**Kick-off: police car that changes into a robot**

Our figure range has no vehicle, and retailers ask for one. We need a toy that a child over three folds by hand between a police sports car and a poseable robot. Nothing comes off during the change and no tool is used. It has no battery, light or sound.

We make 100,000 a year and assemble them ourselves at hand benches with screwdrivers and small presses.

Targets:
- The folded car fits our pack tray: 230 mm long, 130 wide, 80 high. It rolls on four wheels.
- The robot is at least 185 mm tall and stands unaided on a shelf, also with both arms held level in front and loaded.
- Mass without packing: 350 g at most.
- Hands and forearms take our existing accessories. Their round pegs measure 4.9 to 5.0 mm, and the heaviest accessory weighs 30 g. A level arm must hold it.
- A child leans on the car to push it: 50 N on the roof or rear deck. The car must not fold up or break.
- ASTM F963 tension and torque tests: 67 N on anything a child can grip, 0.45 N m on anything that can be twisted. No piece may come off.
- Cost: US$8.00 ex works with assembly, without packing and tooling.

We have a tool room, plastics moulding, pad printing, spraying, ultrasonic welding and assembly lines. Regular suppliers cover zinc casting, pressed and turned metal, headed parts, springs, fasteners, electronics, textiles and cartons.

Please bring a layout, a list of pieces with their processes, and a check against each target. Say openly what still has to be tested.

## Design

**Where the robot hides**

The car may be 230 mm long and the robot must be 185 mm tall, so the robot can lie in it at full length. I measure x back from the nose, y from the middle and z up from the floor.

The feet can go to the nose or to the tail. At the tail, the rear wing would stand in the way of a sole. At the nose there is a splitter, which is flat and low already. Cut down the middle, it gives two soles from x = 7.6 to 63. So the fenders become shins, the doors forearms and the rear quarters shoulders. The robot lies face down. To stand, each foot swings its splitter upward, so the toes point to the roof side while the chest faces the floor. The waist therefore makes a half turn.

The arms could lie under the torso or beside it. The torso's underside is 6.3 mm off the floor. A forearm 11.9 mm thick with 4.5 mm of ground clearance would lift the body by 10 mm, and the 71 mm high car would pass the 80 mm limit. Beside the torso there is room. The head folds into a well 20.8 mm wide, with a 14 mm deep shoulder joint on each side, which makes a torso 48.8 mm wide. With arms and wheels outside it, the car is 103 mm over the tyres and 113 over the mirrors.

Cabin and hood must get off the legs. A single hinge at the roof's rear edge would throw the cabin over and show its hollow inside. I use a link with two pins 26 mm apart. It turns 140 degrees up and the cabin turns 140 back, so the cabin stays parallel and ends 46 mm further along the back and 17 mm further off it. The hood folds under, into the cabin.

**Joints that hold an arm**

The fist is 92 mm from the shoulder's axis. A 30 g accessory asks 0.3 N × 92 mm = 0.028 N m. The arm itself, about 50 g at some 40 mm, adds 0.02. The shoulder has to hold about 0.05 N m.

A tight pin does that when new, but plastic creeps and the grip falls. The shoulder swing, hip swing and knee therefore get a ratchet, whose force comes from a steel spring. The spring has 0.9 mm wire, 8 mm outside diameter and two active coils, about 9 N/mm. Closed by 2.6 mm it presses with 23.5 N. On twelve teeth at a mean radius of 4.7 mm, with 37-degree flanks and friction of 0.2, that gives 0.12 N m, and the spring's end dragging on the ring adds 0.02. So it holds 0.14 N m, nearly three times the need. Twelve teeth click every 30 degrees, so folded and standing positions both fall on a click. A push-on clip closes the spring on its rotor, and the assembler drops in one unit instead of holding a spring down.

The ratchet is 14 mm deep and 16.6 mm across its keys. The forearm is only 11.9 mm thick, and the roof leaves 4.7 mm above its pin. So elbow and roof turn on steel pins, as do hood, ankle, hip spread and the two arm-folding hinges: 2.5 mm at elbow, roof and hood, 3.5 at the others, in eyes 0.04 mm smaller. I estimate 0.16 N m at hip and arm and 0.10 at the elbow. Waist, neck, head hinge and wings are pressed by wave washers.

**A car that must not click**

The ratchets can't hold the car together. With 50 N shared by four wheels, a front wheel pushes up with 12.5 N, 59 mm ahead of the hip: 0.74 N m, five times what the ratchet holds. To hold it, each spring would have to press with over 120 N, and the joints would no longer slip in the 0.45 N m test. So the folded limbs lock each other. Each upper arm puts a tab into the torso, each forearm one into the thigh, and each door one into a window of the shin. A heel on the fender lies on the thigh's nose.

Drawing the shins out by 12 mm frees the doors and lengthens the legs. Each shin slides on a flat rail, with a sprung tooth that clicks at both ends, and a screw boss in the rail's slot ends the travel. Two hooks under the windscreen hold the roof down; I aim at 7 N to open them. The order is then roof, wings and legs, arms.

Through axles would tie the limbs together, so each wheel has its own headed pin. The bore is 3.7 mm on a 3.5 mm shank, with 0.3 mm of end play.

**Plastic, colour and price**

Zinc panels would feel solid, but even at 1 mm they weigh 3.5 times as much as ABS at 1.8 mm. That breaks the 350 g and adds load at the shoulders. The shells are ABS. Lamps and glazing are polycarbonate. The ratchets' rotors and toothed rings, the rail, the arm carrier and the neck plate are acetal, because they rub dry. Tyres are TPE, and the fists are PVC with a slot that lets the fingers spring.

At 100,000 a year all 54 plastic shapes are injection moulded. That asks for even walls, 0.6 to 0.8 degrees of draft on most faces, limbs split lengthwise, and side cores for eyes that lie across the pull.

The US$8.00 settles several things. Colour comes from the plastic, and only the rims are sprayed. One ratchet serves six joints. Rotor yoke, toothed ring, rail and carrier are the same left and right. Hinge pins are plain wire, cut and knurled at one end; the knurl anchors them, so no clip or rivet is needed. One screw, 2.3 × 8, does 35 places, and only the two wing pivots need another. Screws, clips and wave washers are bought. There are no cables.

**On the bench**

Ratchets, wheels, fenders, legs, forearms and arms are built first. Then the pelvis closes over the hip ratchets and the head over its neck. Pelvis, shoulder ratchets and head are laid in the chest, and the back is screwed on. Arms and legs are pinned on, then the cabin. The deck hooks under the wings and swings down, and the engine cover hides two of its screws. Screwed shells can be reopened; pressed pins are not meant to come out.

**Check**

- *Tray:* met, 205 × 113 × 71 mm over wing, mirrors and light bar; the tray takes 230 × 130 × 80.
- *Robot height:* met, about 209 mm from sole to crown with the legs drawn, against 185.
- *Mass:* estimated at 300 g; to be weighed.
- *Change by hand, nothing removed:* no step takes a piece off; the hand forces are to be tried on first shots. *Rolling:* the wheels have play all round; to be tried on first shots.
- *Standing with loaded arms:* to be tested. The toe can't be longer than the splitter, so the ankles stop at 85 degrees and the robot leans over its heels. I estimate that the centre of mass then stays 5 mm inside the toe's edge.
- *Level arm with 30 g:* to be tested. The shoulder ratchet holds it in front by the sum above, and a straight elbow rests on its stop. But a bent elbow, or an arm held out sideways, hangs on tight pins, whose grip must also be measured after creep. The pins' 0.04 mm fit is finer than normal moulding scatter, so the core pins must be lapped at the tool's trial and torque checked on the line.
- *Pegs:* the fist's bore is 4.8 mm at its middle and the forearm's blades stand 4.8 apart, so a 4.9 peg is still gripped. The force is to be tested.
- *50 N on roof or deck:* to be tested, through tabs, hooks and shells.
- *67 N and 0.45 N m:* to be tested. Between their stops the joints slip first; at a stop the plastic takes it all. An unfolded wing should begin to yield at 30 to 45 N on its tip and keep a bend at 67. The rear scoop, the side panel's front leg and the door's top, pulled sideways, may also take a slight set. This stays open. So far past its yield load the wing could also break, so its stem and blade must be made stronger before release. Whether a lasting set is allowed at the other three I still have to ask you; if not, they need stiffer ribs. No piece may come loose, and pull tests on first shots must show that.
- *US$8.00:* not costed. Moulded colour, shared joint pieces, wire pins and one main screw serve it. The many moulded shapes work against it. Mouldings, bought parts and bench time must be priced before tools are ordered.

design.py (build123d, millimetres) builds the pieces and their assembly, and ends with product, the parts list, where each made piece names the folder of its shop programs. Its other words: bodies: what moves as one, the first standing still; joins: how the copies of a body hold; joints: a tree, each at 0 in the pose drawn; stops: copies that meet at the end of a range; followers: pushed along until they touch; rolls: how it runs on the floor; springs: their two ends; order: each copy with the way it comes from, and how far; show: about six seconds of the product at work; along: threaded on before the wire is fixed; limbs: a latch, tab or flap that bends as part of its piece; carries: the load of its use; yearly: how many are made in a year; spec: the ratings, loads, sizes and flows of such a product; tools: tool points with their payload. Part 1 of 3:

FILE: design.py
"""Transforming police car robot: a moulded toy that folds by hand between a car and a figure.

The figure lies face down in the car, feet at the nose. Splitter halves are its feet, fenders its shins, doors its
forearms, rear quarters its shoulders; cabin and hood fold on to its back. Pieces are drawn for the right side (+y).
Outlines are lists of corners, with a radius as the third number: a PLAN is (x, y), a SIDE (x, z), a SECTION (y, z).
A skin's ROWS are each an x and a section from the middle outward; between two creases its points span a Bezier curve.
"""
import math
from functools import cache
from itertools import count

from build123d import *


# Moulding
WALL, RIB = 1.8, 1.5
DRAFT, LEAST_DRAFT = 0.8, 0.6
SEAM = 0.4                  # between panels that move apart
SPLIT = 0.3                 # from the middle of the car to each leg and wing
PLAY = 0.1

# Thread-forming screws
SCREW_D, SCREW_L = 2.3, 8
PILOT_D, CLEAR_D, BOSS_D, WELL_D, WELL_BORE = 1.9, 2.5, 4.8, 7.4, 4.9
SPIGOT, WELL_FLOOR = 0.8, 2.7
WING_SCREW_D, WING_SCREW_HEAD, WING_PILOT_D = 2.6, 8, 2.1       # with a washer head

# Hinge pins. The knurl stands 0.1 proud, enters last and anchors the pin in an outer lug. The eye, whose core pin is lapped to
# the fit, turns tight on the plain shank: 0.16 N m at hip, lift and carrier, 0.2 at the ankle, 0.1 at elbow, roof and hood
PIN_D, LIMB_PIN_D, TIGHT, HINGE_KNURL = 2.5, 3.5, 0.04, 2
EYE_D, LIMB_EYE_D = PIN_D - TIGHT, LIMB_PIN_D - TIGHT
HOOD_PIN, SHORT_PIN, LONG_PIN = 6, 10, 16

# Wave washers load waist, neck, head hinge and wings; a ramp at each seam leads them into their gap
WAIST_WASHER, NECK_WASHER, WING_WASHER = (6.4, 12), (4.3, 9), (6.4, 8.4)        # bore, outside
WASHER_T, WASHER_GAP, PILOT_L, WASHER_RAMP = 0.5, 0.6, 1.5, 0.5

# Ratchet of shoulder, hip and knee, which holds 0.15 N m and clicks on above that. A push-on clip keeps its spring shut,
# so that it goes into its housing as one; _S is a depth from the outside of that housing
TEETH, TOOTH_H = 12, 0.8
TOOTH_ANGLES, TOOTH_RADII = (14.2, 1.6), (3.2, 6.25)    # half a tooth, at its root and at its tip
RATCHET_D, RATCHET_NECK_D, RATCHET_PILOT_D, JOURNAL_D, RATCHET_BORE = 13, 9, 5.6, 5, 2.8
FLANGE_S, ROOT_S, RING_S, SPRING_S, BEARING_S, HOUSING = 1.95, 4, 6.3, 12.1, 12.5, 14
KEY_R, KEY_W, LUG_R, LUG_W, CHEEK_R = 8.3, 2.5, 8.3, 3, 9.6
LUG_STOP, RING_TRAVEL = LUG_W / 2 + 0.05, TOOTH_H + 0.3
SPRING_D, SPRING_WIRE, SPRING_COILS, SPRING_FREE = 8, 0.9, 2, 8.4
CLIP_D, CLIP_T, CLIP_PRONGS = 10, 0.3, 4
YOKE_REACH, TONGUE_R, TONGUE_T = 5.5, 3.6, 5.2
FORK_GAP = TONGUE_T / 2 + PLAY

# Wheels
FRONT_AXLE, WHEELBASE, TYRE_R = 50, 115, 18
AXLES = {"front": (FRONT_AXLE, TYRE_R), "rear": (FRONT_AXLE + WHEELBASE, TYRE_R)}
TYRE_Y, TYRE_W, RIM_R, TREADS, SPOKE_PAIRS = 39.5, 12, 12.5, 32, 5
TYRE_STRETCH = 0.4          # on the rim's diameter
TREAD_GROOVE = (8.1, 9, 0.5)        # round the shoulder: from, to, depth
STUB_Y, STUB_D, HUB_Y = 41.5, 6, 47.5
AXLE_D, AXLE_HEAD_D, AXLE_HEAD_H = 3.5, 5, 1
AXLE_TIP, AXLE_KNURL = 6, 4         # the tip is pressed in until the axle's shoulder meets the stub
HUB_BORE, AXLE_SEAT_Y = AXLE_D + 2 * PLAY, STUB_Y - AXLE_TIP - 0.7
SPOKE = [(3.8, 0.55), (RIM_R - 0.8, 1.9), (RIM_R - 1, 3.1), (3.6, 1.75)]
FRONT_ARCH, REAR_ARCH, ARCH_LIP = (51, 18, 20.3), (163.8, 17.8, 21.3), 1.8      # x, z, radius

# Axes of the figure
MID = 22                    # its middle plane, where the shells part
ANKLE, LEG_DRAW = (20, 24), 12
KNEE_X, HIP_X, WAIST_X, SHOULDER_X, HEAD_X = 67, 109, 126.6, 164, 170
HIP_Y = HOUSING + YOKE_REACH
HEAD_ROOM = 10.4            # half the width of the well in the chest
TORSO_Y = HEAD_ROOM + HOUSING
SHOULDER_Y = TORSO_Y + YOKE_REACH
CARRIER_L = 23
CARRIER_X = SHOULDER_X + CARRIER_L
ELBOW = (144, 14.5)
WING_PIVOT = (189.4, 32)
LINK_PIVOT, ROOF_PIVOT, HOOD_PIVOT = (142, 57.3), (116, 57.3), (47.3, 38.6)
FORK_IN, FORK_OUT, FORK_R = 5.3, 8.1, 2.8       # the forks of the roof link
ROOF_FORK = [(FORK_IN, FORK_OUT), (-FORK_OUT, -FORK_IN)]
SPREAD, NECK_TURN, WING_TURN, ROOF_TURN, HOOD_TURN = 60, 60, 150, 140, 189
ANKLE_TURN = 85             # the figure leans a little over its heels, and so stands with both arms and their loads held forward

# Locks of the car. Each door's tab lies in a window of its shin, each forearm's in the thigh, each upper arm's in the torso,
# and a heel of each fender on the thigh's nose: hips, knees and shoulders are rigid until the legs are drawn
TAB_X, TAB_Y, TAB_Z = 69.4, (39.9, 43.1), (21.8, 24.3)
HIP_TAB, TORSO_TAB, TAB_T, TAB_REACH = (105.8, 110.4), (148.5, 153), 3, 2.6
KNEE_TAB_X, KNEE_TAB_Y = 60.5, (22.8, 25.8)
# A tab on each shin's lid stands inside the hood's hinge arm and keeps the legs together
LID_TAB, LID_TAB_H = (41, 49, 17.4, 19.6), 4        # x from, to; y from, to
# Two hooks under the cowl snap into the shins' lids and let go at about 7 N
HOOK_SIDE, HOOK_Y, HOOK_T = [(50.8, 48), (52.8, 29.8), (55, 29.8), (55.2, 48)], 32.8, 1.8
BARB, BARB_X = [(0.3, 33.3), (-0.6, 32), (-0.6, 31.7), (0.3, 30)], (53, 54.6)       # y from the hook's inner face, z

# Hood
HOOD_ROWS = [
    (0, (0, 26.5), (4.8, 26.2), (6, 25.6), (16, 25), (29, 21.2)),
    (6, (0, 30.2), (6, 29.9), (7.2, 29.3), (17, 28.8), (29, 25.6)),
    (13, (0, 34), (7.2, 33.8), (8.4, 33.1), (18, 32.8), (29, 30.7)),
    (20, (0, 37.4), (8.5, 37.2), (9.7, 36.5), (19, 36.3), (29, 35.1)),
    (28, (0, 40.6), (10, 40.4), (11.2, 39.7), (20, 39.6), (29, 39.1)),
    (36, (0, 43), (11.5, 42.9), (12.7, 42.2), (21, 42.1), (29, 41.8)),
    (47, (0, 45), (13, 44.9), (14.2, 44.3), (22, 44.3), (29, 44.2))]
HOOD_END = 42.7
HOOD_EDGE = [(6, 21), (17, 23.6, 100), (31, 25.4, 150), (44, 26.5)]
HOOD_BACK = [(43.5, 23), (43.5, 19.3), (HOOD_END, 12.4), (HOOD_END, 0)]
HOOD_PLAN = [(1, 0), *HOOD_EDGE, *HOOD_BACK]
HOOD_ARM, HOOD_LUG = (19.8, 22.6), (22.8, 26.2)     # a hinge under each corner of the cowl

# Cabin and glazing
CABIN_ROWS = [
    (42, (0, 43.2), (20, 43.2), (35, 40.9), (41, 39.6), (42.5, 35)),
    (48, (0, 46.9), (20, 46.9), (35.5, 44.6), (40.8, 43.6), (42.2, 38)),
    (63, (0, 54.7), (19.5, 54.7), (33.9, 52.5), (38.2, 51.7), (41.5, 40.6)),
    (84, (0, 61.8), (17.4, 61.8), (29.1, 60.1), (33.5, 59.5), (39.7, 42.5)),
    (104, (0, 64), (17, 64), (28, 61.9), (32.1, 61.4), (37.9, 43.9)),
    (120, (0, 63.7), (16.4, 63.7), (27.4, 61.5), (31.5, 61), (37.2, 44.7)),
    (127, (0, 63.4), (16, 63.4), (27, 61.3), (31.2, 60.8), (37, 45))]
ROOF_END = 125
COWL_EDGE = [(48.5, 32.8), (53.5, 38.6), (60, 40.3), (78, 40.5)]     # where the cabin meets the fender
CABIN_PLAN = [*((x + SEAM, y) for x, y in HOOD_BACK[::-1]), (44 + SEAM, 26.6), *COWL_EDGE[:3], (80, 40.3), (116, 36), (122.5, 29.4), (ROOF_END, 26.4), (ROOF_END, 0)]
POST_Y = 0.6                # the windscreen's middle post is wide enough to fill
WINDSCREEN = [(45.9, POST_Y), (45.9, 9), (47.4, 24.5), (51, 27.4), (57, 35), (66, 31.2, 40), (78, 28.6), (78, 20), (68, POST_Y)]
SIDE_WINDOW = [(56, 30), (57, 43), (69, 52.2, 30), (80, 56.6, 40), (90, 58.6, 60), (104, 59.8, 80), (130, 59.2), (130, 30)]
BELT_LINE = [(44, 44.2), (61.4, 44.2), (62, 47.3), (72, 46.2), (79, 44.8), (98, 45.6), (115.8, 47), (116.4, 53.2), (122.6, 60), (122.6, 70), (44, 70)]
COWL_PLATE, COWL_NICK = [(49.2, 32.3), (51.3, 32.3), (54.8, 36.6), (53.7, 37.7)], [(42, -0.5), (45.4, -0.5), (45.4, 0.5), (42, 0.5)]
# A beam under the cowl runs on round both corners into the pillars, and carries the hood's lugs and the hooks
COWL_BEAM = [(43.5, 0), (43.5, 12.4), (44.3, 19.3), (44.3, 23), (44.9, 26.4), (48.9, 29.4), (54.9, 36.9), (62, 37.6), (62, 35.3), (58.2, 35.3),
             (57.5, 34.6), (52, 27), (48, 23), (46.5, 9), (46.5, 0)]
COWL_Z = 41.6
COWL_SIDE = [(40, COWL_Z), (57, COWL_Z), (63, 47.5), (63, 60), (40, 60)]
GLASS_SUNK, GLASS_BACK = 0.5, 3.2
GLASS_PLAN = [(70, 0), (52, 2), (52, 24), (62, 34), (63, 45), (123, 45), (123, 0)]      # the flange behind the frame
GLASS_NOTCH = [(108, 0), (108, 22), (124, 26.3), (124, 0)]

# Brow and light bar
BROW_ROWS = [(0, (63, 56), (72.6, 61), (83, 63.8), (97, 66)), (34, (74, 58.4), (80, 62.2), (88, 64.2), (97, 65.6))]   # y, then (x, z)
BROW_PLAN = [(64.5, 0), (71.5, 20.3), (78, 32.3), (95, 32.8), (93.5, 28.6), (90.3, 27), (88, 14.7), (83.4, 7.7), (82, 0)]
HORN_PLAN = [(71.2, 20.3), (77.8, 32.6), (95.3, 33.1), (93.7, 28.4), (80, 26.3), (77.3, 22)]
RIDGE_PLAN = [(65.5, 0), (65.5, 0.7), (81.5, 0.9), (81.5, 0)]
BROW_FACET = [(66.2, 0), (66.2, 1.1), (81, 7.4), (81, 0)]
BROW_VENTS = [[(71.5, 9), (73.2, 9.4), (76, 19), (74.6, 19)], [(74.4, 10), (76, 10.4), (78.6, 19), (77.2, 19)]]
BROW_T, BROW_PEGS, PEG_D = 2.2, [(81, 15), (81, -15)], 3
LIGHT_SCREW, LIGHT_PEG = (104, 0), (90.5, 0)
LIGHT_ROOT = [(97.5, 66), (99.3, 68.5), (116.5, 68.7), (118.5, 67), (117, 65), (99, 64.9)]
LIGHT_TIP = [(106.6, 67.3), (108.1, 70.3), (116.8, 70.7), (118.3, 68.8), (117, 66.8), (107.6, 66.3)]
LIGHT_Y, CELL_FIRST, CELL_PITCH, CELL_W = 32.5, 8.5, 3.9, 2.6
CELL_BACKS, LIGHT_NOTCH = (115.6, 115.4, 114, 115.4, 115.6, 115.6), [(119.5, 8), (115.3, 19), (119.5, 22.6)]
POINT_RIDGE, POINT_STEP = 1.5, 0.6
POINT_PLAN = [(86, 0), (86.3, 2.7), (93.4, 4.4), (93.5, 3), (117, 3), (117, 0)]
POINT_SIDE = [(85, 58), (85.5, 63.4), (89, 65.4), (93.4, 66.5), (120, 66.5), (120, 58)]
MOUNT_PLAN = [(93.7, 0), (93.7, 4.6), (95.5, 6), (119, 6), (120.8, 4.5), (120.8, 0)]
MOUNT_SIDE = [(93, 60), (93.3, 66.5), (95, 69.6, 4), (106, 71.2, 60), (118.5, 70.8, 4), (121.5, 67), (121.5, 60)]
MOUNT_GATE = [(97.6, 55), (98.1, 66), (100, 68.8), (116.7, 69), (118.8, 67.1), (119, 55)]
MOUNT_GROOVES, MOUNT_PANEL_X = (-1.9, 1.9), 113

# Deck, roof link and engine cover
DECK_ROWS = [
    (124, (0, 63.4), (14, 63.1), (26, 61.3), (36, 53)),
    (140, (0, 62.8), (14, 62.7), (25, 61), (36, 51.4)),
    (155, (0, 60.8), (15, 61.3), (24.5, 60.1), (36, 50.6)),
    (170, (0, 58.4), (17, 59.2), (24.5, 58.6), (36, 51.8)),
    (186, (0, 55.8), (19, 56.6), (24.5, 56.4), (36, 53))]
DECK_START, DECK_END = ROOF_END + SEAM, 184
DECK_EDGE = [(DECK_START, 26.5), (132, 27.5), (150, 34.2), (172, 32.4), (180, 29), (181.4, 24.6), (DECK_END, 21.6)]
DECK_SCREWS, DECK_SEAM = [(166, 15.2), (166, -15.2)], 44        # under the engine cover
POST_SCREWS, POST_SEAM = [(135.5, 20), (135.5, -20)], 52        # driven from below, through two posts of the back
DECK_RIB, DECK_RIB_Z = [(168, 14.5), (182.5, 14.5), (182.5, 15.7), (168, 15.7)], 48
DECK_PEAKS = [(8.4, (132, 62.4), (142.6, 62.2), (151, 61)), (10, (131, 62.6), (142.6, 63.6), (152, 61)), (22, (132, 61.2), (143, 61.2), (151, 60.1))]     # y, then (x, z)
COVER_SCREWS, COVER_SEAT = [(178.6, 15), (178.6, -15)], 46.8       # driven from under the tail
BULKHEAD_Y, BULKHEAD_Z, BULKHEAD_ARCH = 21, 37, 49.6        # under the tail
LINK_END, LINK_UNDERSIDE, LINK_STOP_X = 154.6, 59.6, 133
LINK_TOP = [(121, 60.4), (123, 61.55), (DECK_START, 61.55), (DECK_START + 0.2, 63.3), (140, 62.9, 100), (LINK_END, 60.9), (LINK_END, 59)]
COVER_PLAN = [(156, 0), (156, 7), (159, 16), (165, 19), (DECK_END, 19), (DECK_END, 0)]
COVER_SUNK, LOUVRES, LOUVRE = 2, (163, 170, 177), [(0, 2), (1.2, 2), (3.6, 16), (2.4, 16)]

# Fender, headlamp and mirror
FENDER_ROWS = [
    (4, (19, 26.9), (25, 26.7), (33, 26), (38, 25), (39, 21)),
    (9, (19, 29.2), (27, 29.5), (36.2, 28.5), (40.6, 27.8), (41.3, 21.5)),
    (23, (19, 36.8), (32, 37.7), (41.6, 37.3), (44.6, 34.3), (45.4, 23)),
    (42, (19, 41.9), (38.9, 45.6), (46.8, 46.6), (47.6, 43.6), (48.3, 23)),
    (60, (19, 42.4), (42.1, 48.1), (47.1, 47.3), (47.8, 43.1), (48.6, 23)),
    (74, (19, 42.2), (41.7, 46.2), (45.6, 44.7), (47.6, 41.2), (48.4, 23)),
    (79, (19, 42), (41.5, 45.6), (45, 44), (47.6, 41), (48.4, 23))]
NOSE_EDGE = [(33, 52), (13, 40), (6, 25.5)]
FRONT_DOOR_SEAM = [(73.6, 8), (74, 25), (76.8, 36.5), (77.3, 39.6), (74, 47), (74, 55)]
SHIN_SEAM, SILL_SEAM = 27, [(59.5, 20), (60, 32), (78, 39.6), (78, 20)]     # fender above, shin below
LAMP_PLAN = [(11.4, 31.8), (11.4, 29.4), (15, 30.4), (26, 36.2), (35, 42.4), (36, 44.6), (27, 43.7), (19, 42.3)]
LAMP_FACETS = [[(14, 31), (20, 35), (19, 39.5)], [(21.5, 35), (24.5, 36.4), (24.5, 41.2), (20.5, 40.4)], [(26, 37.5), (32, 41.6), (26, 41.6)]]
LAMP_BEZEL = [(10, 30.3), (12.5, 30.3), (20.5, 41.6), (16.8, 40.6)]
LAMP_PEG, LAMP_PEG_D, LAMP_DEPTH = (21, 37), 2, 0.9
MIRROR_PEG, MIRROR_PEG_D, MIRROR_SOCKET_Y = (68.5, 42.4), 4.4, 42.6
MIRROR_FRONT = [(45.4, 45.6), (50, 46), (54.6, 45), (55, 43.4), (53, 42.6), (48.3, 41), (47.1, 41), (46.7, 42.6), (46.1, 44.4)]
MIRROR_BACK = [(43.3, 46.8), (50, 47), (55.6, 45.8), (56.4, 43), (54, 41.4), (48.5, 39.6), (47.1, 39.6), (46.4, 42.6), (45.2, 45)]
MIRROR_GLASS = [(49, 45.6), (54.6, 44.8), (55, 43.4), (53.4, 42.6), (49, 41.2)]

# Bumper and sill, on the shin; splitter and grille, on the foot
BUMPER_TOP = [(6.2, 21.6), (6.2, 25.5), (13.2, 39.9), (22.5, 44.8), (36, 47.6), (36, 21.6)]
BUMPER_FOOT, BUMPER_Z = [(17, 21.8), (17, 25.5), (20, 39), (24.5, 41.8), (36, 44), (36, 21.8)], 13
INTAKE_MOUTH = [(15, 5), (15, 22), (31, 22), (36.5, 24.5), (39.6, 14), (39.6, 5)]
SILL_Z, SILL_SECTION = 11.8, [(43.6, 10), (45.8, 10), (48.3, 40), (46.1, 40)]
SOLE_Z, TRAY_Z, HEEL_Z, SPLITTER_Z, LIP_Z = 4.5, 7, 8, 8.8, 11.5
SPLITTER_PLAN = [(8, SPLIT), (7.6, 16), (15.5, 33.6), (21.7, 39), (29.7, 43.7), (32, 41), (32, 36), (34, SPLIT)]
SPLITTER_FLOOR = [(12, 20), (18.3, 34.2), (23.5, 38), (29, 40), (29, 20)]
SPLITTER_FIN = [(25.5, 39.3), (29.5, 43), (31.6, 41), (28, 38.3)]
GRILLE_CHEEK = [(8.6, 16.3), (9.7, 18.9), (15.5, 20.6), (15.5, 18.4), (13.3, 17.6), (13.2, 16.3)]
INTAKE_SLATS = range(22, 35, 3)

# Door, vent and side strip
DOOR_CREASE, QUARTER_CREASE = ((70, 39.3), (135, 44.4)), ((120, 42.2), (200, 49.8))
DOOR_ROWS = [
    (72, (48, 46), (47.8, 36.2), (46, 19), (46.6, 16.7), (45.3, 10)),
    (84, (48.1, 46), (47.9, 37.3), (44.6, 23), (46.6, 17), (45.2, 10)),
    (97, (48.2, 46), (47.8, 37), (43.6, 24), (46.6, 17.2), (45.2, 10)),
    (115, (48.1, 46), (47.6, 38.4), (43.2, 24), (46.6, 17.4), (45.2, 10)),
    (133, (47.9, 46), (47.4, 40.8), (43.2, 24), (46.6, 17.5), (45.2, 10))]
DOOR_TOP_ROWS = [
    (72, (41.4, 45.4), (43.8, 44.2), (48.1, 40.1), (48.3, 38)),
    (85, (40, 47.1), (43.1, 46.1), (48.2, 41.3), (48.4, 38)),
    (98, (38.3, 48.5), (42.5, 47.8), (48.3, 42.4), (48.5, 38)),
    (118, (36.8, 50.1), (41.2, 49.7), (48.2, 43.9), (48.4, 38)),
    (133, (36.4, 50.4), (41, 50.2), (48, 45), (48.2, 38))]
REAR_DOOR_SEAM = [(124.9, 8), (125.4, 17), (122.2, 21.6), (132.4, 43), (126.2, 50.7)]
DOOR_BAND = [(70, 33.3), (92.8, 38.3), (100, 32), (135, 32), (135, 50), (70, 50)]       # lies a step behind the door's panel
DOOR_RIB, DOOR_STILES = 1.2, (78.5, 88.5)
DOOR_RIBS, DOOR_TOP_RIBS = ((12.6, 123.5), (16.4, 123.5), (22, 117.5)), ((2.8, 126), (5.6, 107))       # z, or drop from the crease, and rear end
DOOR_HOOK_Y, DOOR_HOOK_RISE = 43.5, 1.3     # a hook between the stiles holds the door's top down under the door's uppermost rib
VENT = [(94, 24.8), (99, 34), (134, 41), (134, 24.8)]
VENT_PLATE, VENT_Y = [(91.5, 23.6), (118, 23.6), (122, 20.8), (129.6, 36.6), (127.4, 42.8), (97, 36.5)], 41
VENT_SLATS, VENT_PITCH = 6, 4.6
SLAT = [(0, 24), (3.5, 24), (6.2, 29), (7.4, 29.4), (13.5, 41), (10, 41), (4.4, 30.4), (3.2, 30)]
STRIP = [(118.8, 24.6), (121.8, 21.6), (132, 42.9), (129, 42.9)]
STRIP_PEGS, STRIP_PEG_D, STRIP_GROOVES = [(122.2, 26), (126.8, 35.4)], 1.6, (31, 34.5, 38)

# Side panel, quarter and wing
SIDE_ROWS = [
    (120, (45.5, 52), (45.4, 39), (45, 38.4), (44, 22), (43.5, 9)),
    (131, (47.2, 52), (47.1, 39.9), (46.7, 39.3), (45.8, 22), (44.6, 9)),
    (142, (48.2, 52), (48.1, 41), (47.7, 40.4), (47.3, 22), (45.3, 9)),
    (165, (48, 52), (47.9, 43.3), (47.5, 42.7), (47.3, 24), (45.3, 9)),
    (186, (44.9, 52), (44.8, 45.3), (44.4, 44.7), (44.8, 26.4), (43.4, 9)),
    (197, (41.6, 52), (41.6, 46.3), (41.2, 45.7), (42, 27), (41, 9))]
QUARTER_ROWS = [
    (120, (24, 50.8), (36, 50.8), (43, 50.2), (45.5, 43), (45.7, 40)),
    (131, (24, 50.9), (35.5, 51), (43.3, 50), (47.2, 44.1), (47.4, 40)),
    (142, (24, 51.2), (35, 51.4), (43.5, 50), (48.2, 45.1), (48.4, 40)),
    (165, (24, 53), (36.5, 52.8), (43, 51), (48, 47.3), (48.2, 40)),
    (186, (24, 53.6), (37.5, 53.4), (41.8, 51.9), (44.9, 49.3), (45.1, 40)),
    (197, (24, 53.6), (37.5, 53.3), (40, 52), (41.6, 50.3), (41.8, 40))]
TAIL_EDGE, TAIL_Z = [(183.5, 27.4), (195.7, 27.4), (195.5, 35), (190.5, 46), (190.5, 52)], 30
TAIL_ROOM = [(100, 15), (194.2, 15), (193.8, 34.6), (188.6, 46), (188.6, 55), (100, 55)]
SIDE_VIEW = [*REAR_DOOR_SEAM[1:4], (132.2, 43.3), (196, 49.35), (196, TAIL_Z), (189, TAIL_Z), (186, 25), (170, 25), (150, 11.2), (125.1, 11.2)]
SIDE_BEVEL = [(20, (119.5, 42.6), (128.5, 45.5)), (44.5, (131.2, 46.2), (140.2, 48.5))]       # z, then (x, y)
QUARTER_BAND = [(124, 39.4), (130.6, 39.4), (132.3, 42.2), (138, 48.8), (124, 48.8)]
SCOOP_ROWS = [(114, (25, 61.2), (30.4, 60.4), (35.4, 53.2), (41, 52)), (152, (25, 59.4), (30.4, 57.8), (35.4, 52.9), (41, 51.9))]
SCOOP_PLAN = [(116.7, 35.2), (123.2, 29.8), (125.8, 27.1), (131.8, 28), (148.5, 34.2), (148, 36), (135, 37.3), (134, 38.8), (126.5, 38.8), (117, 36.8)]
SCOOP_PANE = [(119.2, 34.9), (124.4, 31), (130.5, 31), (136, 33.8), (124, 35.1)]
SCOOP_ROOM = [(110, 20), (146, 20), (146, 34.4), (133.5, 35.9), (126, 37.2), (110, 34)]
WING_Z, WING_FRONT, WING_BACK, WING_END, WING_Y = 54, 184.7, 196.5, 206.3, 35.5
WING_SECTION = [(SPLIT, 64.8), (24.5, 64.2), (WING_Y, 57.6)]        # the blade's top, at the back wall
WING_TRAIL = [(SPLIT + 0.15, 66.6), (26.6, 65.2), (WING_Y - 0.15, 61), (WING_Y - 0.15, 59.4), (26.2, 63.6), (SPLIT + 0.15, 65)]
WING_SWEEP = [(200, -1), (203.5, 18), (WING_END + 0.5, 25), (212, 25), (212, -1)]
WING_STRUTS, STRUT_T, WING_FLOORS = (7.5, 24.3), 1.6, (56.2, 56.2, 56.8)
FIN = [(185.5, 56.3), (187.6, 61.8), (WING_END, 63.8), (WING_END, 60.7), (WING_BACK, 56.1)]
WING_LIP = [(197.6, 0.9), (200.2, 18), (202.3, 25.5), (202.3, 34.6), (211, 34.6), (211, 0.9)]
# Each wing turns on its own stem in a sleeve of the quarter, and a key ends the turn
STEM_D, STEM_Z, SLEEVE_D = 6.2, 46.8, 8.8
SLEEVE_COLLAR, COLLAR_Z = [(183.6, 20), (200, 20), (200, 37.8), (183.6, 37.8, 5.8)], 49.8
WING_KEY_R, WING_KEY_H, WING_KEY_ARC = 4.6, 2.2, (160, 200)
# In the car, its inner end lies on a ledge of the deck, and the nose of its keel under the bulkhead's arch
WING_LEDGE, KEEL_Y, KEEL_Z = [(182, 10.5), (187.5, 10.5), (187.5, 18.5), (182, 18.5)], (5, 8), 46.7

# Legs
ANKLE_R, FOOT_LUGS, SHIN_LUGS = 5, ((1, 4), (14, 17)), ((4.4, 7.2), (10.8, 13.6))
HEEL_PLAN = [(24, SPLIT), (24, 38.8), (30.6, 38.8), (33, 34), (53, 34), (63, 26), (63, SPLIT)]
SHIN_BOX = (ANKLE[0] + ANKLE_R + PLAY, 56, SPLIT, 38.6)     # x from, to; y from, to
SHIN_FLOOR, SHIN_LID, LID_VENTS = 8.5, 34.6, (30, 34, 38)
# A web braces the wall that carries the window of the door's tab, and a rib in the shin's box backs the web
SILL_WEB, SILL_WEB_T, SILL_RIB = [(55, 27.2), (60, 27.2), (72.3, 34.5), (72.3, 37.6), (55, 37.6)], 2.4, (44, 55, 27.2, 28.7)
RAIL_X, RAIL_Y, RAIL_T, RAIL_RIBS = (27.6, 55.3), (3.9, 22), 3.6, (33, 39.8)
RAIL_LEAD = 0.4             # leads the rail's nose between the front ribs
SHIN_BED = MID - RAIL_T / 2 - PLAY          # the rail slides on it
SHIN_SCREWS = [(49.3, 12.6), (34, 33.7)]    # the first stands in the rail's slot and ends its travel
CLICK_X, FINGER_X, FINGER_L, FINGER_T, FINGER_SLIT = 35.2, 33.4, 11, 1.8, 1.2     # the rail's edge is rigid before and behind its finger
CLICK = [(-1.4, 0), (-0.5, 0.7), (0.5, 0.7), (1.4, 0)]      # the tooth of the rail's spring finger
KNEE_ARM_H = 4.8
KNEE_ARM = [(43, 1.5), (49, KNEE_ARM_H), (SHIN_BOX[1], KNEE_ARM_H), (KNEE_X - 2, 7, 7), (KNEE_X + 5, 5.5, 5), (KNEE_X + 7.2, 0)]     # x, half height
THIGH_IN, THIGH_OUT, THIGH_DEPTH = 8, 26.6, 10.5
THIGH_SCREWS = [(81, 17.3), (99, 20.6)]
THIGH_PLATE = [(68, 13), (72, 11), (86, 11), (93, 17.5), (93, 23.6), (72, 23.6), (68, 21.6)]

# Body and head
PELVIS_PLAN = [(91, 0), (91, 4.5), (94, 7.4), (98.3, 7.4), (98.3, HOUSING), (120, HOUSING), (WAIST_X - PLAY, 11.5), (WAIST_X - PLAY, 0)]
PELVIS_DEPTH, PELVIS_SCREWS = 10.5, [(96.2, 0), (121.4, 0)]
PELVIS_PLATES = [[(94.5, 0), (94.5, 2.5), (110, 6), (116, 6), (116, 0)], [(118, 0), (118, 9), (123.5, 9), (123.5, 0)]]
WAIST_D, WAIST_FLANGE_D, FLANGE_T = 10, 14, 2.1
WAIST_FLANGE_X = WAIST_X + PLAY + WALL + PLAY
TORSO_TOP, WELL_X, CHEST_DEPTH, BACK_DEPTH = HEAD_X + 4.6, 140, 14.5, 14
TORSO_PLAN = [(WAIST_X + PLAY, 0), (WAIST_X + PLAY, 14.5), (137, 17), (143.5, TORSO_Y), (TORSO_TOP, TORSO_Y), (TORSO_TOP, 0)]
TORSO_SCREWS = [(136.4, 0), (149, 17.2), (149, -17.2)]
CHEST_PLATES = [[(170, 2), (170, 20), (158, 20), (152, 10.5), (159, 10.5), (162, 7), (162, 2)], [(149.5, 10.5), (149.5, 16), (142, 14), (142, 10.5)],
                [(139, 1), (139, 9.5), (135, 8.5), (135, 1)]]
PUSH_HOLE = (141.5, 159.5, -8, 8, 4)        # a finger goes through the chest here and pushes the head up
TRUNNION_D, COLLAR_D, LEDGE_Y = 4, 8.6, 5.3
NECK_PLATE_T, NECK_D, NECK_FLANGE_D, NECK_L = 3.8, 6.4, 9, 5
HEAD_PLAN = [(NECK_L, 0), (NECK_L, 8), (NECK_L + 4, 9.9), (22, 9.9), (28, 6.4), (28, 0)]     # x from the head's hinge
HEAD_DEPTH, HEAD_WALL, HEAD_SCREW, HELMET_VENTS = 9.6, 1.6, (18.5, 0), (9, 11.5)
NECK_FLANGE_X = NECK_L + HEAD_WALL + 0.12
FACE_PLATES = [     # half an outline and its height: mouth plate, crest and badge
    ([(7.3, 0), (7.8, 3), (12.5, 5.8), (13.6, 1.2), (15, 0)], 1.1),
    ([(17.6, 0), (20, 7.3), (22.4, 7.3), (21.4, 2), (21.4, 0)], 1.3),
    ([(20, 0), (20, 1), (24.5, 2.2), (25.7, 0)], 1.7)]
EYE_SOCKET = [(15.2, 1.6), (14.4, 4), (16, 6.6), (18.6, 6.6), (16.9, 1.6)]

# Arms
CARRIER_H, CARRIER_R = 10.6, 4.5
ARM_Y, ARM_FLANGE, ARM_FRONT, ELBOW_R, ELBOW_T = (34.5, 36.6), 2.8, 151, 5, 3.8
ARM_PLATE = [(ARM_FRONT, 9.5), (157, 9.5), (161, 13.6), (191.7, 13.6), (198.2, 26), (198.2, 29.7), (191.7, 29.7), (191.7, 44.2), (150, 43), (134, 41.2), (134, 31.5), (ARM_FRONT, 27.6)]
ARM_BRACE = [(134.3, 31.8), (152.6, 27.8), (152.6, 42.8), (134.3, 40.9)]
DIFFUSER_FIN = [(189, 26), (197.9, 26.6), (197.9, 29.5), (189, 29.5)]
# The quarter's rear screw stands beside the wing's sleeve, on a shelf between two gussets. One foot of the quarter stands on
# the gussets, another on a saddle inside the plate: they take the leverage of the unfolded wing
MOUNT_X, GUSSET_GAP, GUSSET_Y, GUSSET_Z, SADDLE_Y, SADDLE_Z = 185, 5.4, 41.6, 30, 28.8, 43.85
GUSSETS = (MOUNT_X - GUSSET_GAP / 2 - WALL, MOUNT_X - GUSSET_GAP / 2), (MOUNT_X + GUSSET_GAP / 2, MOUNT_X + GUSSET_GAP / 2 + RIB)
SIDE_SCREWS, QUARTER_SCREWS, SHELF_Z, SHELF_T = [(138.5, 36), (MOUNT_X, 33.6)], [(153, 40), (MOUNT_X, 39.3)], 40.5, 2
# Two ribs under the quarter carry its scoop past the front screw, whose shelf has gussets too. A slanted rib through the side
# panel's front boss stands on the plate and carries the panel's leg, clear of the forearm
PANEL_RIB, FRONT_GUSSET_Z, FRONT_SHELF_Y, LEG_RIB_ANGLE = 1, 33, 43.1, 20
INNER_RIB_NOSE, INNER_RIB_SIDE = [(127.5, 36.6), (133.5, 35.5)], [(127, 50), (140, 43.4), (158, 43.4), (172, 46)]       # it runs on over the plate
OUTER_RIB_X, OUTER_RIB_SIDE = 134, [(133, 46.4), (147, 41), (159, 41), (172, 46)]       # it runs through the boss
LEG_RIB = [(0, -5.5), (0, 5.5), (3.1, 9.5), (3.1, 17), (6.2, 24), (12, 24), (12, -5.5)]     # height over the plate, length down from the boss
FOREARM_Y, FOREARM_WALL = (27.3, 33.3, 39.2), 1.6       # inside, seam, outside
WRIST_X, WRIST_Z, WRIST_W, PORT_Z = 104, 18, 5, 33.5
FIST_L, FIST_W, FIST_H, FINGERS, GRIP_X = 15, 11.2, 14, 4, 95
FOREARM_SIDE, FOREARM_TOP_X = [(WRIST_X, 12), (WRIST_X + 4, 9), (ELBOW[0] + 5.5, 9, 5.3), (ELBOW[0] + 5.5, 19.6, 5), (135, 25)], 128
DOOR_SCREW, DOOR_FLOOR, FOREARM_SCREW, FOREARM_FLOOR = (112.5, 17), 1.7, (130.5, 17), 4.2
DOOR_TOP_SCREW, DOOR_TOP_SEAT = (108.2, 38), 40
ELBOW_CHEEK_Y = 37.8        # it stands back from the rear tyre
# Fist and port mate with the 5 mm accessory peg: the slit fist grips it with about 15 N, the port's two blades with 3
ACCESSORY_D, GRIP_D, GRIP_SLIT, GRIP_LEAF = 5, 4.8, 1.6, (93, 98.5, 35.9, 37.1)     # the last is the slot behind the back of the hand
PORT_BLADE = [(106.6, 2.75), (107.4, 2.4), (110, 2.4), (110, 3.6), (106.6, 3.6)]      # x, z from the port's axis


# Features

def spot(u, v, level, axis):
    """The point (u, v) of a sketch across that axis: (x, y) across z, (x, z) across y, (y, z) across x."""
    return Vector(*{"z": (u, v, level), "y": (u, level, v), "x": (level, u, v)}[axis])


def outline(points, level, axis="z", inset=0):
    """A closed sketch through points (u, v) or (u, v, corner radius), moved in by inset."""
    flat = [Vector(*p[:2]) for p in points]
    hand = math.copysign(1, sum(a.cross(b).Z for a, b in zip(flat, flat[1:] + flat[:1])))
    corners = []
    for k, p in enumerate(points):
        a, b = (flat[k] - flat[k - 1]).normalized(), (flat[(k + 1) % len(flat)] - flat[k]).normalized()
        at = flat[k] + Vector(-a.Y - b.Y, a.X + b.X) * (hand * inset / (1 + a.dot(b)))
        if len(p) == 2:
            corners.append([at])
            continue
        turn, radius = math.acos(a.dot(b)), max(p[2] - inset * math.copysign(1, hand * a.cross(b).Z), 0.1)
        leg = radius * math.tan(turn / 2)
        corners.append([at - a * leg, at + (b - a).normalized() * radius * (1 / math.cos(turn / 2) - 1), at + b * leg])
    corners, edges = [[spot(p.X, p.Y, level, axis) for p in corner] for corner in corners], []
    for corner, following in zip(corners, corners[1:] + corners[:1]):
        edges += [Edge.make_three_point_arc(*corner)] if len(corner) > 1 else []
        edges.append(Edge.make_line(corner[-1], following[0]))
    return Wire(edges)


def lean(depth, draft=DRAFT):
    return abs(depth) * math.tan(math.radians(draft))


def prism(points, start, end, axis="z", draft=DRAFT, inset=0, bevel=0):
    """A sketch at start, extruded to end: it narrows by draft (grows, if negative), and its far edge has a bevel."""
    knee = end - math.copysign(bevel, end - start)
    levels = [(start, inset), (knee, inset + lean(knee - start, draft))]
    levels += [(end, levels[1][1] + bevel)] if bevel else []
    return Solid.make_loft([outline(points, level, axis, by) for level, by in levels], ruled=True)


def slab(points, low, parting, high, axis="z", draft=DRAFT):
    """A sketch on the parting, extruded with draft to both sides."""
    return Solid.make_loft([outline(points, level, axis, lean(level - parting, draft)) for level in (low, parting, high)], ruled=True)


def post(at, d, start, end, axis="z", draft=0):
    """A round post or bore, d across at start."""
    a, b = spot(*at, start, axis), spot(*at, end, axis)
    plane = Plane(a, z_dir=b - a, x_dir=(0, 1, 0) if axis == "x" else (1, 0, 0))
    if draft:
        return Solid.make_cone(d / 2, d / 2 - lean(end - start, draft), abs(end - start), plane)
    return Solid.make_cylinder(d / 2, abs(end - start), plane)


def turned(profile, at, axis):
    """The profile (radius, level), revolved about that axis through at."""
    ring = [spot(at[0] + r, at[1], level, axis) for r, level in profile]
    return Solid.revolve(Face(Wire.make_polygon(ring)), 360, Axis(spot(*at, 0, axis), spot(0, 0, 1, axis)))


def eye(at, reach, axis):
    """A pin's eye along the mould's pull: tight in the middle, where its two core pins meet, and relieved toward both ends."""
    r, grip, relief = EYE_D / 2, 2, 0.4
    return turned([(0, -reach), (r + relief, -reach), (r, -grip), (r, grip), (r + relief, reach), (0, reach)], at, axis)


def sector(at, radius, angles, start, end):
    """A slice of an upright post between two angles, with draft from start to end."""
    first, last = angles
    fan = [at, *(polar(at, 2 * radius, first + (last - first) * k / 3) for k in range(4))]
    return post(at, 2 * radius, start, end, draft=LEAST_DRAFT) & prism(fan, start, end, draft=LEAST_DRAFT)


def rect(u0, u1, v0, v1, *radius):
    return [(u0, v0, *radius), (u1, v0, *radius), (u1, v1, *radius), (u0, v1, *radius)]


def flipped(points):
    return [(p[0], -p[1], *p[2:]) for p in points]


def paired(points):
    return points, flipped(points)


def either_side(span):
    return span, (-span[1], -span[0])


def whole(half):
    """An outline from its right half, which starts and ends on the middle line."""
    ends = lambda end, near: [end] * (end[0] != near[0])
    return ends(half[0], half[1]) + half[1:-1] + ends(half[-1], half[-2]) + flipped(half[-2:0:-1])


def shifted(points, du=0, dv=0):
    return [(p[0] + du, p[1] + dv, *p[2:]) for p in points]


def polar(at, radius, angle):
    return at[0] + radius * math.cos(math.radians(angle)), at[1] + radius * math.sin(math.radians(angle))


def hull(rows, creases, inset=0, both=False, floor=0, side=False):
    """The solid under a skin (inside it, for a side panel), lofted through its rows and sunk by inset."""
    grid, wires = [[Vector(*p) for p in row[1:]] for row in rows], []
    if both:
        last = len(grid[0]) - 1
        grid = [[Vector(-p.X, p.Y) for p in row[:0:-1]] + row for row in grid]
        creases = sorted({last + k * c for c in creases for k in (1, -1)})
    for i, row in enumerate(grid):
        before, after = max(i - 1, 0), min(i + 1, len(grid) - 1)
        normals = [Vector(a.Y - b.Y, b.X - a.X).normalized() for a, b in zip(row, row[1:])]
        points = []
        for k, p in enumerate(row):
            a, b = normals[max(k - 1, 0)], normals[min(k, len(normals) - 1)]
            slope = (grid[after][k] - grid[before][k]).dot((a + b).normalized()) / (rows[after][0] - rows[before][0])
            p -= (a + b) * (inset * math.hypot(1, slope) / (1 + a.dot(b)))
            points.append(Vector(rows[i][0], p.X, p.Y))
        foot = [Vector(p.X, floor - inset, p.Z) if side else Vector(p.X, p.Y, floor - inset) for p in (points[-1], points[0])]
        close = [points[-1], *foot, points[0]]
        wires.append(Wire([*(Edge.make_bezier(*points[a:b + 1]) for a, b in zip(creases, creases[1:])), *map(Edge.make_line, close, close[1:])]))
    return Solid.make_loft(wires)


hood_skin = cache(lambda inset=0: hull(HOOD_ROWS, (0, 1, 2, 4), inset, both=True))
fender_skin = cache(lambda inset=0: hull(FENDER_ROWS, (0, 1, 4), inset))
cabin_skin = cache(lambda inset=0: hull(CABIN_ROWS, (0, 2, 4), inset, both=True))
deck_skin = cache(lambda inset=0: hull(DECK_ROWS, (0, 1, 2, 3), inset, both=True))
door_skin = cache(lambda inset=0: hull(DOOR_ROWS, range(5), inset, floor=20, side=True))
door_top_skin = cache(lambda inset=0: hull(DOOR_TOP_ROWS, range(4), inset, floor=30))
side_skin = cache(lambda inset=0: hull(SIDE_ROWS, range(5), inset, floor=20, side=True))
quarter_skin = cache(lambda inset=0: hull(QUARTER_ROWS, (0, 1, 3, 4), inset, floor=30))
scoop_skin = cache(lambda inset=0: hull(SCOOP_ROWS, range(4), inset, floor=47))


def cut(*solids):
    for solid in solids:
        add(solid, mode=Mode.SUBTRACT)


def keep(solid):
    add(solid, mode=Mode.INTERSECT)


def beyond(y, start, end):
    """All that lies outside y, with draft from the level start to the level end."""
    return prism(rect(-10, 220, y, 70), start, end, draft=LEAST_DRAFT)


def across(points, start=-60, end=60):
    """A side view (x, z), cut straight across the car."""
    return prism(points, start, end, "y", draft=0)


def arch(x, z, radius):
    """A wheel arch's side view; its legs spread, so that it draws downward."""
    spread = lean(z, 4)
    return [(x - radius - spread, 0), (x - radius + lean(radius, 4), z + radius, radius - 0.1), (x + radius - lean(radius, 4), z + radius, radius - 0.1), (x + radius + spread, 0)]


def rib(points, top, root, axis="z"):
    """A rib that thickens from its top to its root."""
    return prism(points, top, root, axis, -LEAST_DRAFT)


def plate(points, face, rise, slope=20):
    """An armour plate that stands out of a face by rise."""
    return prism(points, face - math.copysign(0.5, rise), face + rise, draft=slope)


def shell(plan, seam, outside, axis="z", bevel=2, wall=WALL, ribs=(), draft=DRAFT):
    """One half of a hollow limb, open at the seam, with ribs left standing in it."""
    way = math.copysign(1, outside - seam)
    room = prism(plan, seam - way * 0.5, outside - way * wall, axis, inset=wall, bevel=max(bevel - 0.6 * wall, 0))
    add(prism(plan, seam, outside, axis, draft, bevel=bevel))
    cut(room.cut(*ribs))


def screw_pilot(at, seam, root, axis="z"):
    way = math.copysign(1, root - seam)
    return post(at, PILOT_D, seam - way, root - way * 0.2, axis, 0.55)


def boss(at, seam, root, axis="z", spigot=SPIGOT, under=None):
    """A screw boss from the shell at root to the seam, which its spigot passes; the pilot is cored down to the wall.
    Under a sloping skin."""
    way = math.copysign(1, root - seam)
    stem = post(at, BOSS_D, seam - way * spigot, root + way * (6 if under else 0.6), axis, -DRAFT)
    return (stem & under if under else stem) - screw_pilot(at, seam, root, axis)


def screw_well(at, seam, outside, axis="z", floor=WELL_FLOOR, spigot=SPIGOT):
    """Sinks a screw's head from the outside of a shell; the floor takes the boss's spigot."""
    way = math.copysign(1, outside - seam)
    add(post(at, WELL_D, seam, outside - way * 1.2, axis, -DRAFT))
    cut(post(at, WELL_BORE, seam + way * floor, outside + way * 4, axis, -DRAFT), post(at, CLEAR_D, seam - way, outside, axis))
    if spigot:
        cut(post(at, BOSS_D + PLAY, seam - way, seam + way * spigot, axis))


def screwed(screws, seam, outside, from_here, wall=WALL):
    """Wells in the shell that the screws go in from, bosses in the other."""
    root = outside - math.copysign(wall, outside - seam)
    for at in screws:
        if from_here:
            screw_well(at, seam, outside)
        else:
            add(boss(at, seam, root))
            cut(screw_pilot(at, seam, root))


def fork(points, parting, lugs):
    """Lugs of one side view (x, z), each between two y; their cheeks have draft from the level parting."""
    low, high = min(p[1] for p in points) - 1, max(p[1] for p in points) + 1
    xs = [p[0] for p in points]
    cheeks = lambda y0, y1: prism(rect(min(xs) - 2, max(xs) + 2, y0, y1), parting, high if parting < high - 2 else low, draft=LEAST_DRAFT)
    return [across(points) & cheeks(*ys) for ys in lugs]


def left(piece):
    with BuildPart() as part:
        add(piece)
        mirror(about=Plane.XZ, mode=Mode.REPLACE)
    return part.part


# Roof

def round_end(x, z):
    return (x, z + FORK_R, FORK_R - 0.1), (x, z - FORK_R, FORK_R - 0.1)


def roof_holes():
    return post(LIGHT_SCREW, CLEAR_D, 55, 70), *(post(at, PEG_D + PLAY, 55, 70) for at in BROW_PEGS)


@cache
def make_hood():
    (x, z), edge = HOOD_PIVOT, HOOD_BACK[0][0]
    arm = [(30, 45), (edge + 0.1, 45), (edge + 0.2, z + FORK_R), *round_end(x + FORK_R, z), (x - 4, z - FORK_R), (30, z + 0.4)]
    above = across(rect(20, 44, 30, 50), -24, 24) - hood_skin()
    with BuildPart() as hood:
        add(hood_skin() & prism(whole(HOOD_PLAN), 45, 20, draft=LEAST_DRAFT))
        cut(hood_skin(WALL))
        add([lug - above for lug in fork(arm, 46, either_side(HOOD_ARM))])      # hinge arms, which reach under the cowl
        cut(post(HOOD_PIVOT, EYE_D, -30, 30, "y"))
    return hood.part

@cache
def cabin_blank():
    (x, z), (hx, hz) = ROOF_PIVOT, HOOD_PIVOT
    link_lug = [(x - 4, 62.6), (x + 4, 62.6), (x + FORK_R - 0.2, z - FORK_R, 2.5), (x - FORK_R + 0.2, z - FORK_R, 2.5)]
    hood_lug = [(hx - FORK_R - 0.05, 47), (hx + FORK_R + 0.15, 47), (hx + FORK_R, hz - FORK_R, 2.6), (hx - FORK_R + 0.1, hz - FORK_R, 2.6)]
    hooks = [prism(rect(45, 60, *ys), HOOK_SIDE[1][1], 49, draft=-LEAST_DRAFT) & across(HOOK_SIDE) for ys in either_side((HOOK_Y + 0.1, HOOK_Y + HOOK_T - 0.1))]
    with BuildPart() as cabin:
        add(cabin_skin() & prism(whole(CABIN_PLAN), 40, 70, draft=LEAST_DRAFT))
        add([cabin_skin(-0.4) & prism(plan, 43, 52, draft=LEAST_DRAFT) for plan in paired(COWL_PLATE)])
        cut(cabin_skin(WALL), across(SIDE_WINDOW), prism(COWL_NICK, 47, 42) - cabin_skin(0.4))
        add(rib(whole(COWL_BEAM), COWL_Z - 1, 54) & across(COWL_SIDE) & cabin_skin(1))
        add(fork(link_lug, 63, ROOF_FORK))      # the link's fork
        add([solid & cabin_skin(1.2) for solid in fork(hood_lug, 48, either_side(HOOD_LUG)) + hooks])
        cut(*(prism(pane, 68, hz + FORK_R, draft=LEAST_DRAFT) for pane in paired(WINDSCREEN)))
        cut(post(LIGHT_PEG, PEG_D + PLAY, 55, 70), *roof_holes())
    return cabin.part


@cache
def make_cabin():
    with BuildPart() as cabin:
        add(cabin_blank())
        add([prism([(k * (HOOK_Y + y), z) for y, z in BARB], *BARB_X, "x") for k in (1, -1)])
        cut(post(ROOF_PIVOT, EYE_D, -10, 10, "y"), post(HOOD_PIVOT, EYE_D, -30, 30, "y"))
    return cabin.part


@cache
def make_glazing():
    with BuildPart() as glazing:
        add(cabin_skin(WALL + 0.05) & prism(whole(GLASS_PLAN), 30, 70, draft=LEAST_DRAFT))      # lies under the roof
        add([cabin_skin(GLASS_SUNK) & prism(pane, 40, 70, draft=LEAST_DRAFT, inset=0.45) for pane in paired(WINDSCREEN)])
        add(cabin_skin(GLASS_SUNK) & prism(SIDE_WINDOW, -60, 60, "y", draft=0, inset=0.15) & across(rect(63.5, 126, 30, 70)))
        cut(cabin_skin(GLASS_BACK), prism(whole(GLASS_NOTCH), 64, 55, draft=LEAST_DRAFT))       # the notch clears the link
        keep(across(BELT_LINE))
        cut(*roof_holes())
    return glazing.part


def brow_skin(rise, depth=5):
    """A sheet along the brow's facets, from rise above them to depth below."""
    middle, tip = BROW_ROWS
    rows = [(-tip[0], *tip[1:]), middle, tip]
    return Solid.make_loft([outline(shifted(row[1:], 0, rise) + shifted(row[:0:-1], 0, -depth), row[0], "y") for row in rows], ruled=True)


@cache
def make_brow():
    with BuildPart() as brow:
        add(brow_skin(0) & prism(whole(BROW_PLAN), 52, 70, draft=1))
        add([brow_skin(0.7) & prism(horn, 52, 70, draft=1) for horn in paired(HORN_PLAN)])
        add(brow_skin(0.5) & prism(whole(RIDGE_PLAN), 52, 70, draft=LEAST_DRAFT))
        add(brow_skin(0.25) & prism(whole(BROW_FACET), 52, 70, draft=LEAST_DRAFT))
        cut(brow_skin(-BROW_T, 9), cabin_skin(-0.05))       # it sits on the roof
        cut(*(brow_skin(2, 0.5) & prism(plan, 70, 55, draft=1) for vent in BROW_VENTS for plan in paired(vent)))
        add([post(at, PEG_D, 57, 62) for at in BROW_PEGS])
    return brow.part


@cache
def make_light_bar():
    stations = [(LIGHT_TIP, -LIGHT_Y - 1), (LIGHT_ROOT, -2), (LIGHT_ROOT, 2), (LIGHT_TIP, LIGHT_Y + 1)]
    with BuildPart() as bar:
        add(Solid.make_loft([outline(section, y, "y") for section, y in stations], ruled=True))
        keep(prism(rect(90, 125, -LIGHT_Y, LIGHT_Y), 64, 72, draft=3))
        add(prism(whole(POINT_PLAN), 67, 60, draft=1) & across(POINT_SIDE))
        cut(*(prism(plan, 72, 60, draft=1) - across(shifted(POINT_SIDE, 0, -POINT_STEP)) for plan in paired(rect(85.6, 93.2, POINT_RIDGE, 6))))
        cut(*(prism(plan, 72, 63, draft=1) for plan in paired(LIGHT_NOTCH)))
        cut(cabin_skin(-0.05), post(LIGHT_SCREW, BOSS_D + 0.3, 60, 72, draft=-DRAFT))
        add(post(LIGHT_PEG, PEG_D, 61.3, 64.5))     # keeps it from turning on the screw
        for k, back in enumerate(CELL_BACKS):       # cells from below, and a groove over each rib between them
            y = CELL_FIRST + CELL_PITCH * k
            front = LIGHT_ROOT[1][0] + 0.28 * (y + 1)
            cut(*(prism(cell, 63, 66.9 + 0.05 * y, draft=1) for cell in paired(rect(front + 1, back, y, y + CELL_W))))
            cut(*(prism(groove, 72, 68.25 + 0.06 * y, draft=1) for groove in paired(rect(front - 1.4, 116.2, y + CELL_W + 0.2, y + CELL_PITCH - 0.1))))
    return bar.part


@cache
def make_light_mount():
    room = prism(whole(MOUNT_PLAN), 60, 69.2, draft=2, inset=1.3) & prism([(93, 55), *MOUNT_SIDE[1:-1], (121.6, 55)], -9, 9, "y", draft=0, inset=1.4)
    seam, root = 62, 69.7
    with BuildPart() as mount:
        add(prism(whole(MOUNT_PLAN), 61, 72.2, draft=2, bevel=2.4) & across(MOUNT_SIDE))
        cut(room, across(MOUNT_GATE), prism(rect(90, 97, -3.15, 3.15), 55, 66.55, draft=LEAST_DRAFT))    # it traps the bar's wings and point
        add(boss(LIGHT_SCREW, seam, root, spigot=0))
        cut(cabin_skin(-0.05), screw_pilot(LIGHT_SCREW, seam, root))
        cut(*(prism(rect(98, 116, y - 0.5, y + 0.5), 73, 70.2, draft=0) for y in MOUNT_GROOVES))
        cut(prism(rect(MOUNT_PANEL_X - 0.5, MOUNT_PANEL_X + 0.5, *MOUNT_GROOVES), 73, 70.2, draft=0))
    return mount.part


@cache
def make_roof_link():
    """Its top is the deck's middle strip. Its tail ends the lift on the back's stop wall, its beak the roof's turn."""
    (px, pz), (qx, qz) = LINK_PIVOT, ROOF_PIVOT
    rear_eye = [(px + 3.6, LINK_UNDERSIDE), (px + FORK_R, pz - FORK_R, 2.6), (px - FORK_R, pz - FORK_R, 2.6), (px - 4, LINK_UNDERSIDE)]
    beak = [(qx + 14, LINK_UNDERSIDE), (qx + 11, 58), (qx + 4, 57.6), polar(ROOF_PIVOT, 3.4, -55), polar(ROOF_PIVOT, 5.4, -98), (qx - FORK_R, qz - 2), (qx - FORK_R, qz + FORK_R, 2.7)]
    with BuildPart() as link:
        add(slab(LINK_TOP + rear_eye + beak, 0.2 - FORK_IN, 0, FORK_IN - 0.2, "y"))
        cut(eye(LINK_PIVOT, 6, "y"), eye(ROOF_PIVOT, 6, "y"))
    return link.part


@cache
def make_deck():
    recess = whole([*COVER_PLAN[:-2], *shifted(COVER_PLAN[-2:], 6)])
    under_recess = prism(recess, 50, 66, draft=-DRAFT, inset=-1.2) - deck_skin(COVER_SUNK + 1.4)
    head_arch = [(-HEAD_ROOM - 2, 30), (-HEAD_ROOM, BULKHEAD_ARCH, 2), (HEAD_ROOM, BULKHEAD_ARCH, 2), (HEAD_ROOM + 2, 30)]
    with BuildPart() as deck:
        add(deck_skin() & prism(whole([(DECK_START, 0), *DECK_EDGE, (DECK_END, 0)]), 48, 66, draft=LEAST_DRAFT))
        add([Solid.make_loft([outline([*ridge, (ridge[1][0], 58)], k * y, "y") for y, *ridge in DECK_PEAKS], ruled=True) for k in (1, -1)])
        cut(deck_skin(WALL) - under_recess)
        add(prism(rect(DECK_END - 2.4, DECK_END - 0.3, -BULKHEAD_Y, BULKHEAD_Y), 60, BULKHEAD_Z, draft=LEAST_DRAFT) & deck_skin(1))
        cut(prism(head_arch, DECK_END - 4, DECK_END + 6, "x", draft=0))     # the head swings out through it
        add([rib(plan, DECK_RIB_Z, 60) & deck_skin(COVER_SUNK + 0.7) for plan in paired(DECK_RIB)])
        add([prism(plan, WING_Z - PLAY, WING_Z - PLAY - WALL) for plan in paired(WING_LEDGE)])
        add([boss(at, POST_SEAM, 60, under=deck_skin(1)) for at in POST_SCREWS])
        for at in DECK_SCREWS:
            screw_well(at, DECK_SEAM, 58.8, spigot=0)
        for at in COVER_SCREWS:     # cups for the cover's bosses
            screw_well(at, COVER_SEAT, 57.2, floor=WALL, spigot=0)
        cut(prism(recess, 66, 50) - deck_skin(COVER_SUNK))
        cut(prism(rect(120, LINK_END + 1.8, -FORK_IN - PLAY, FORK_IN + PLAY), 66, 50, draft=LEAST_DRAFT))   # slot for the link
    return deck.part


@cache
def make_engine_cover():
    grooves = [rect(150, 190, -0.5, 0.5), *(plan for x in LOUVRES for plan in paired(shifted(LOUVRE, x)))]
    with BuildPart() as cover:
        add(deck_skin(0.4) & prism(whole(COVER_PLAN), 50, 66, inset=0.3))
        cut(deck_skin(COVER_SUNK - 0.05), across(rect(150, LINK_END + 2.2, 50, 70), -6, 6))
        cut(*(prism(plan, 61, 50, draft=LEAST_DRAFT) - deck_skin(0.9) for plan in grooves))
        add([boss(at, COVER_SEAT + WALL, 55.7, spigot=0, under=deck_skin(1.3)) for at in COVER_SCREWS])
    return cover.part


# Shin and foot

def fender_blank():
    x0, x1, y0, y1 = SHIN_BOX
    lid = rect(x0, x1, y0, y1)
    inner_edge = [*shifted(HOOD_EDGE[:-1], 0, SEAM), *shifted(HOOD_EDGE[-1:], 0, SEAM + 0.2), *shifted(COWL_EDGE, -0.2, SEAM)]
    room = [*inner_edge, (90, 41), (90, 56), (33, 56), *NOSE_EDGE[1:]]
    rail_ribs = [(x, RAIL_Y[0] + PLAY) for x in RAIL_RIBS] + [(x1 - WALL - 0.3, THIGH_IN + 0.3)]
    heel = [(x1 - 1, SHIN_SEAM), (x1 - 1, SHIN_LID - 1.6), (x1 + 0.2, SHIN_LID - 1.6), (KNEE_TAB_X, SHIN_SEAM + 1), (KNEE_TAB_X - 0.1, MID + 0.8), (KNEE_TAB_X - 1.3, MID + PLAY),
            (x1 + 0.3, MID + PLAY), (x1 + 0.2, SHIN_SEAM)]
    notch = lambda inner: rect(HOOK_SIDE[0][0] - 0.2, x1 + 1, inner, HOOK_Y + HOOK_T + 1.1)
    with BuildPart() as fender:
        add(fender_skin() & prism([*inner_edge, (78, 52), *NOSE_EDGE], SHIN_SEAM, 52, draft=LEAST_DRAFT))
        add(fender_skin(-0.5) & prism(arch(*FRONT_ARCH), 44, 52, "y", draft=0, inset=-ARCH_LIP) & across(rect(20, 80, SHIN_SEAM, 50)))
        add(prism(lid, SHIN_SEAM, SHIN_LID, bevel=1.2))     # the shin's lid, under the hood
        cut((fender_skin(2) & prism(room, SHIN_SEAM - 1, 52, draft=LEAST_DRAFT, inset=RIB)) + prism(lid, SHIN_SEAM - 1, SHIN_LID - WALL, inset=WALL))
        cut(*(across(view) & beyond(y1 + PLAY, 20, 45) for view in (arch(*FRONT_ARCH), SILL_SEAM)))
        cut(across([*shifted(FRONT_DOOR_SEAM, -SEAM / 2), (90, 55), (90, 8)]))
        cut(prism(LAMP_PLAN, 48, 24, draft=LEAST_DRAFT) - fender_skin(LAMP_DEPTH), post(LAMP_PEG, LAMP_PEG_D + PLAY, 25, 45))
        cut(prism(LAMP_BEZEL, 48, 24, draft=LEAST_DRAFT) - fender_skin(0.4))
        add(fork(heel, SHIN_LID - 1, [KNEE_TAB_Y]))     # it locks the knee
        add(prism(rect(*LID_TAB), SHIN_LID - 0.5, SHIN_LID + LID_TAB_H, bevel=0.6))
        cut(prism(notch(HOOK_Y - 0.15), SHIN_LID + 0.5, SHIN_LID - WALL - 0.2), prism(notch(HOOK_Y - 1.3), SHIN_SEAM - 1, SHIN_LID - WALL))      # the catch of the cabin's hook
        add([boss(SHIN_SCREWS[0], SHIN_BED, SHIN_LID - WALL), boss(SHIN_SCREWS[1], SHIN_BED, 38, under=fender_skin(1.4))])
        add([rib(rect(x, x + RIB, y, RAIL_Y[1] - 0.3), 2 * MID - SHIN_BED, SHIN_LID - 1.4) for x, y in rail_ribs])    # they hold the rail down
        cut(*(prism(rect(x, x + 2, 4, 19), SHIN_LID + 1, SHIN_LID - 0.6) for x in LID_VENTS))
    return fender.part


@cache
def make_fender_right():
    with BuildPart() as fender:
        add(fender_blank())
        cut(post(MIRROR_PEG, MIRROR_PEG_D + PLAY, MIRROR_SOCKET_Y, 55, "y"))
    return fender.part
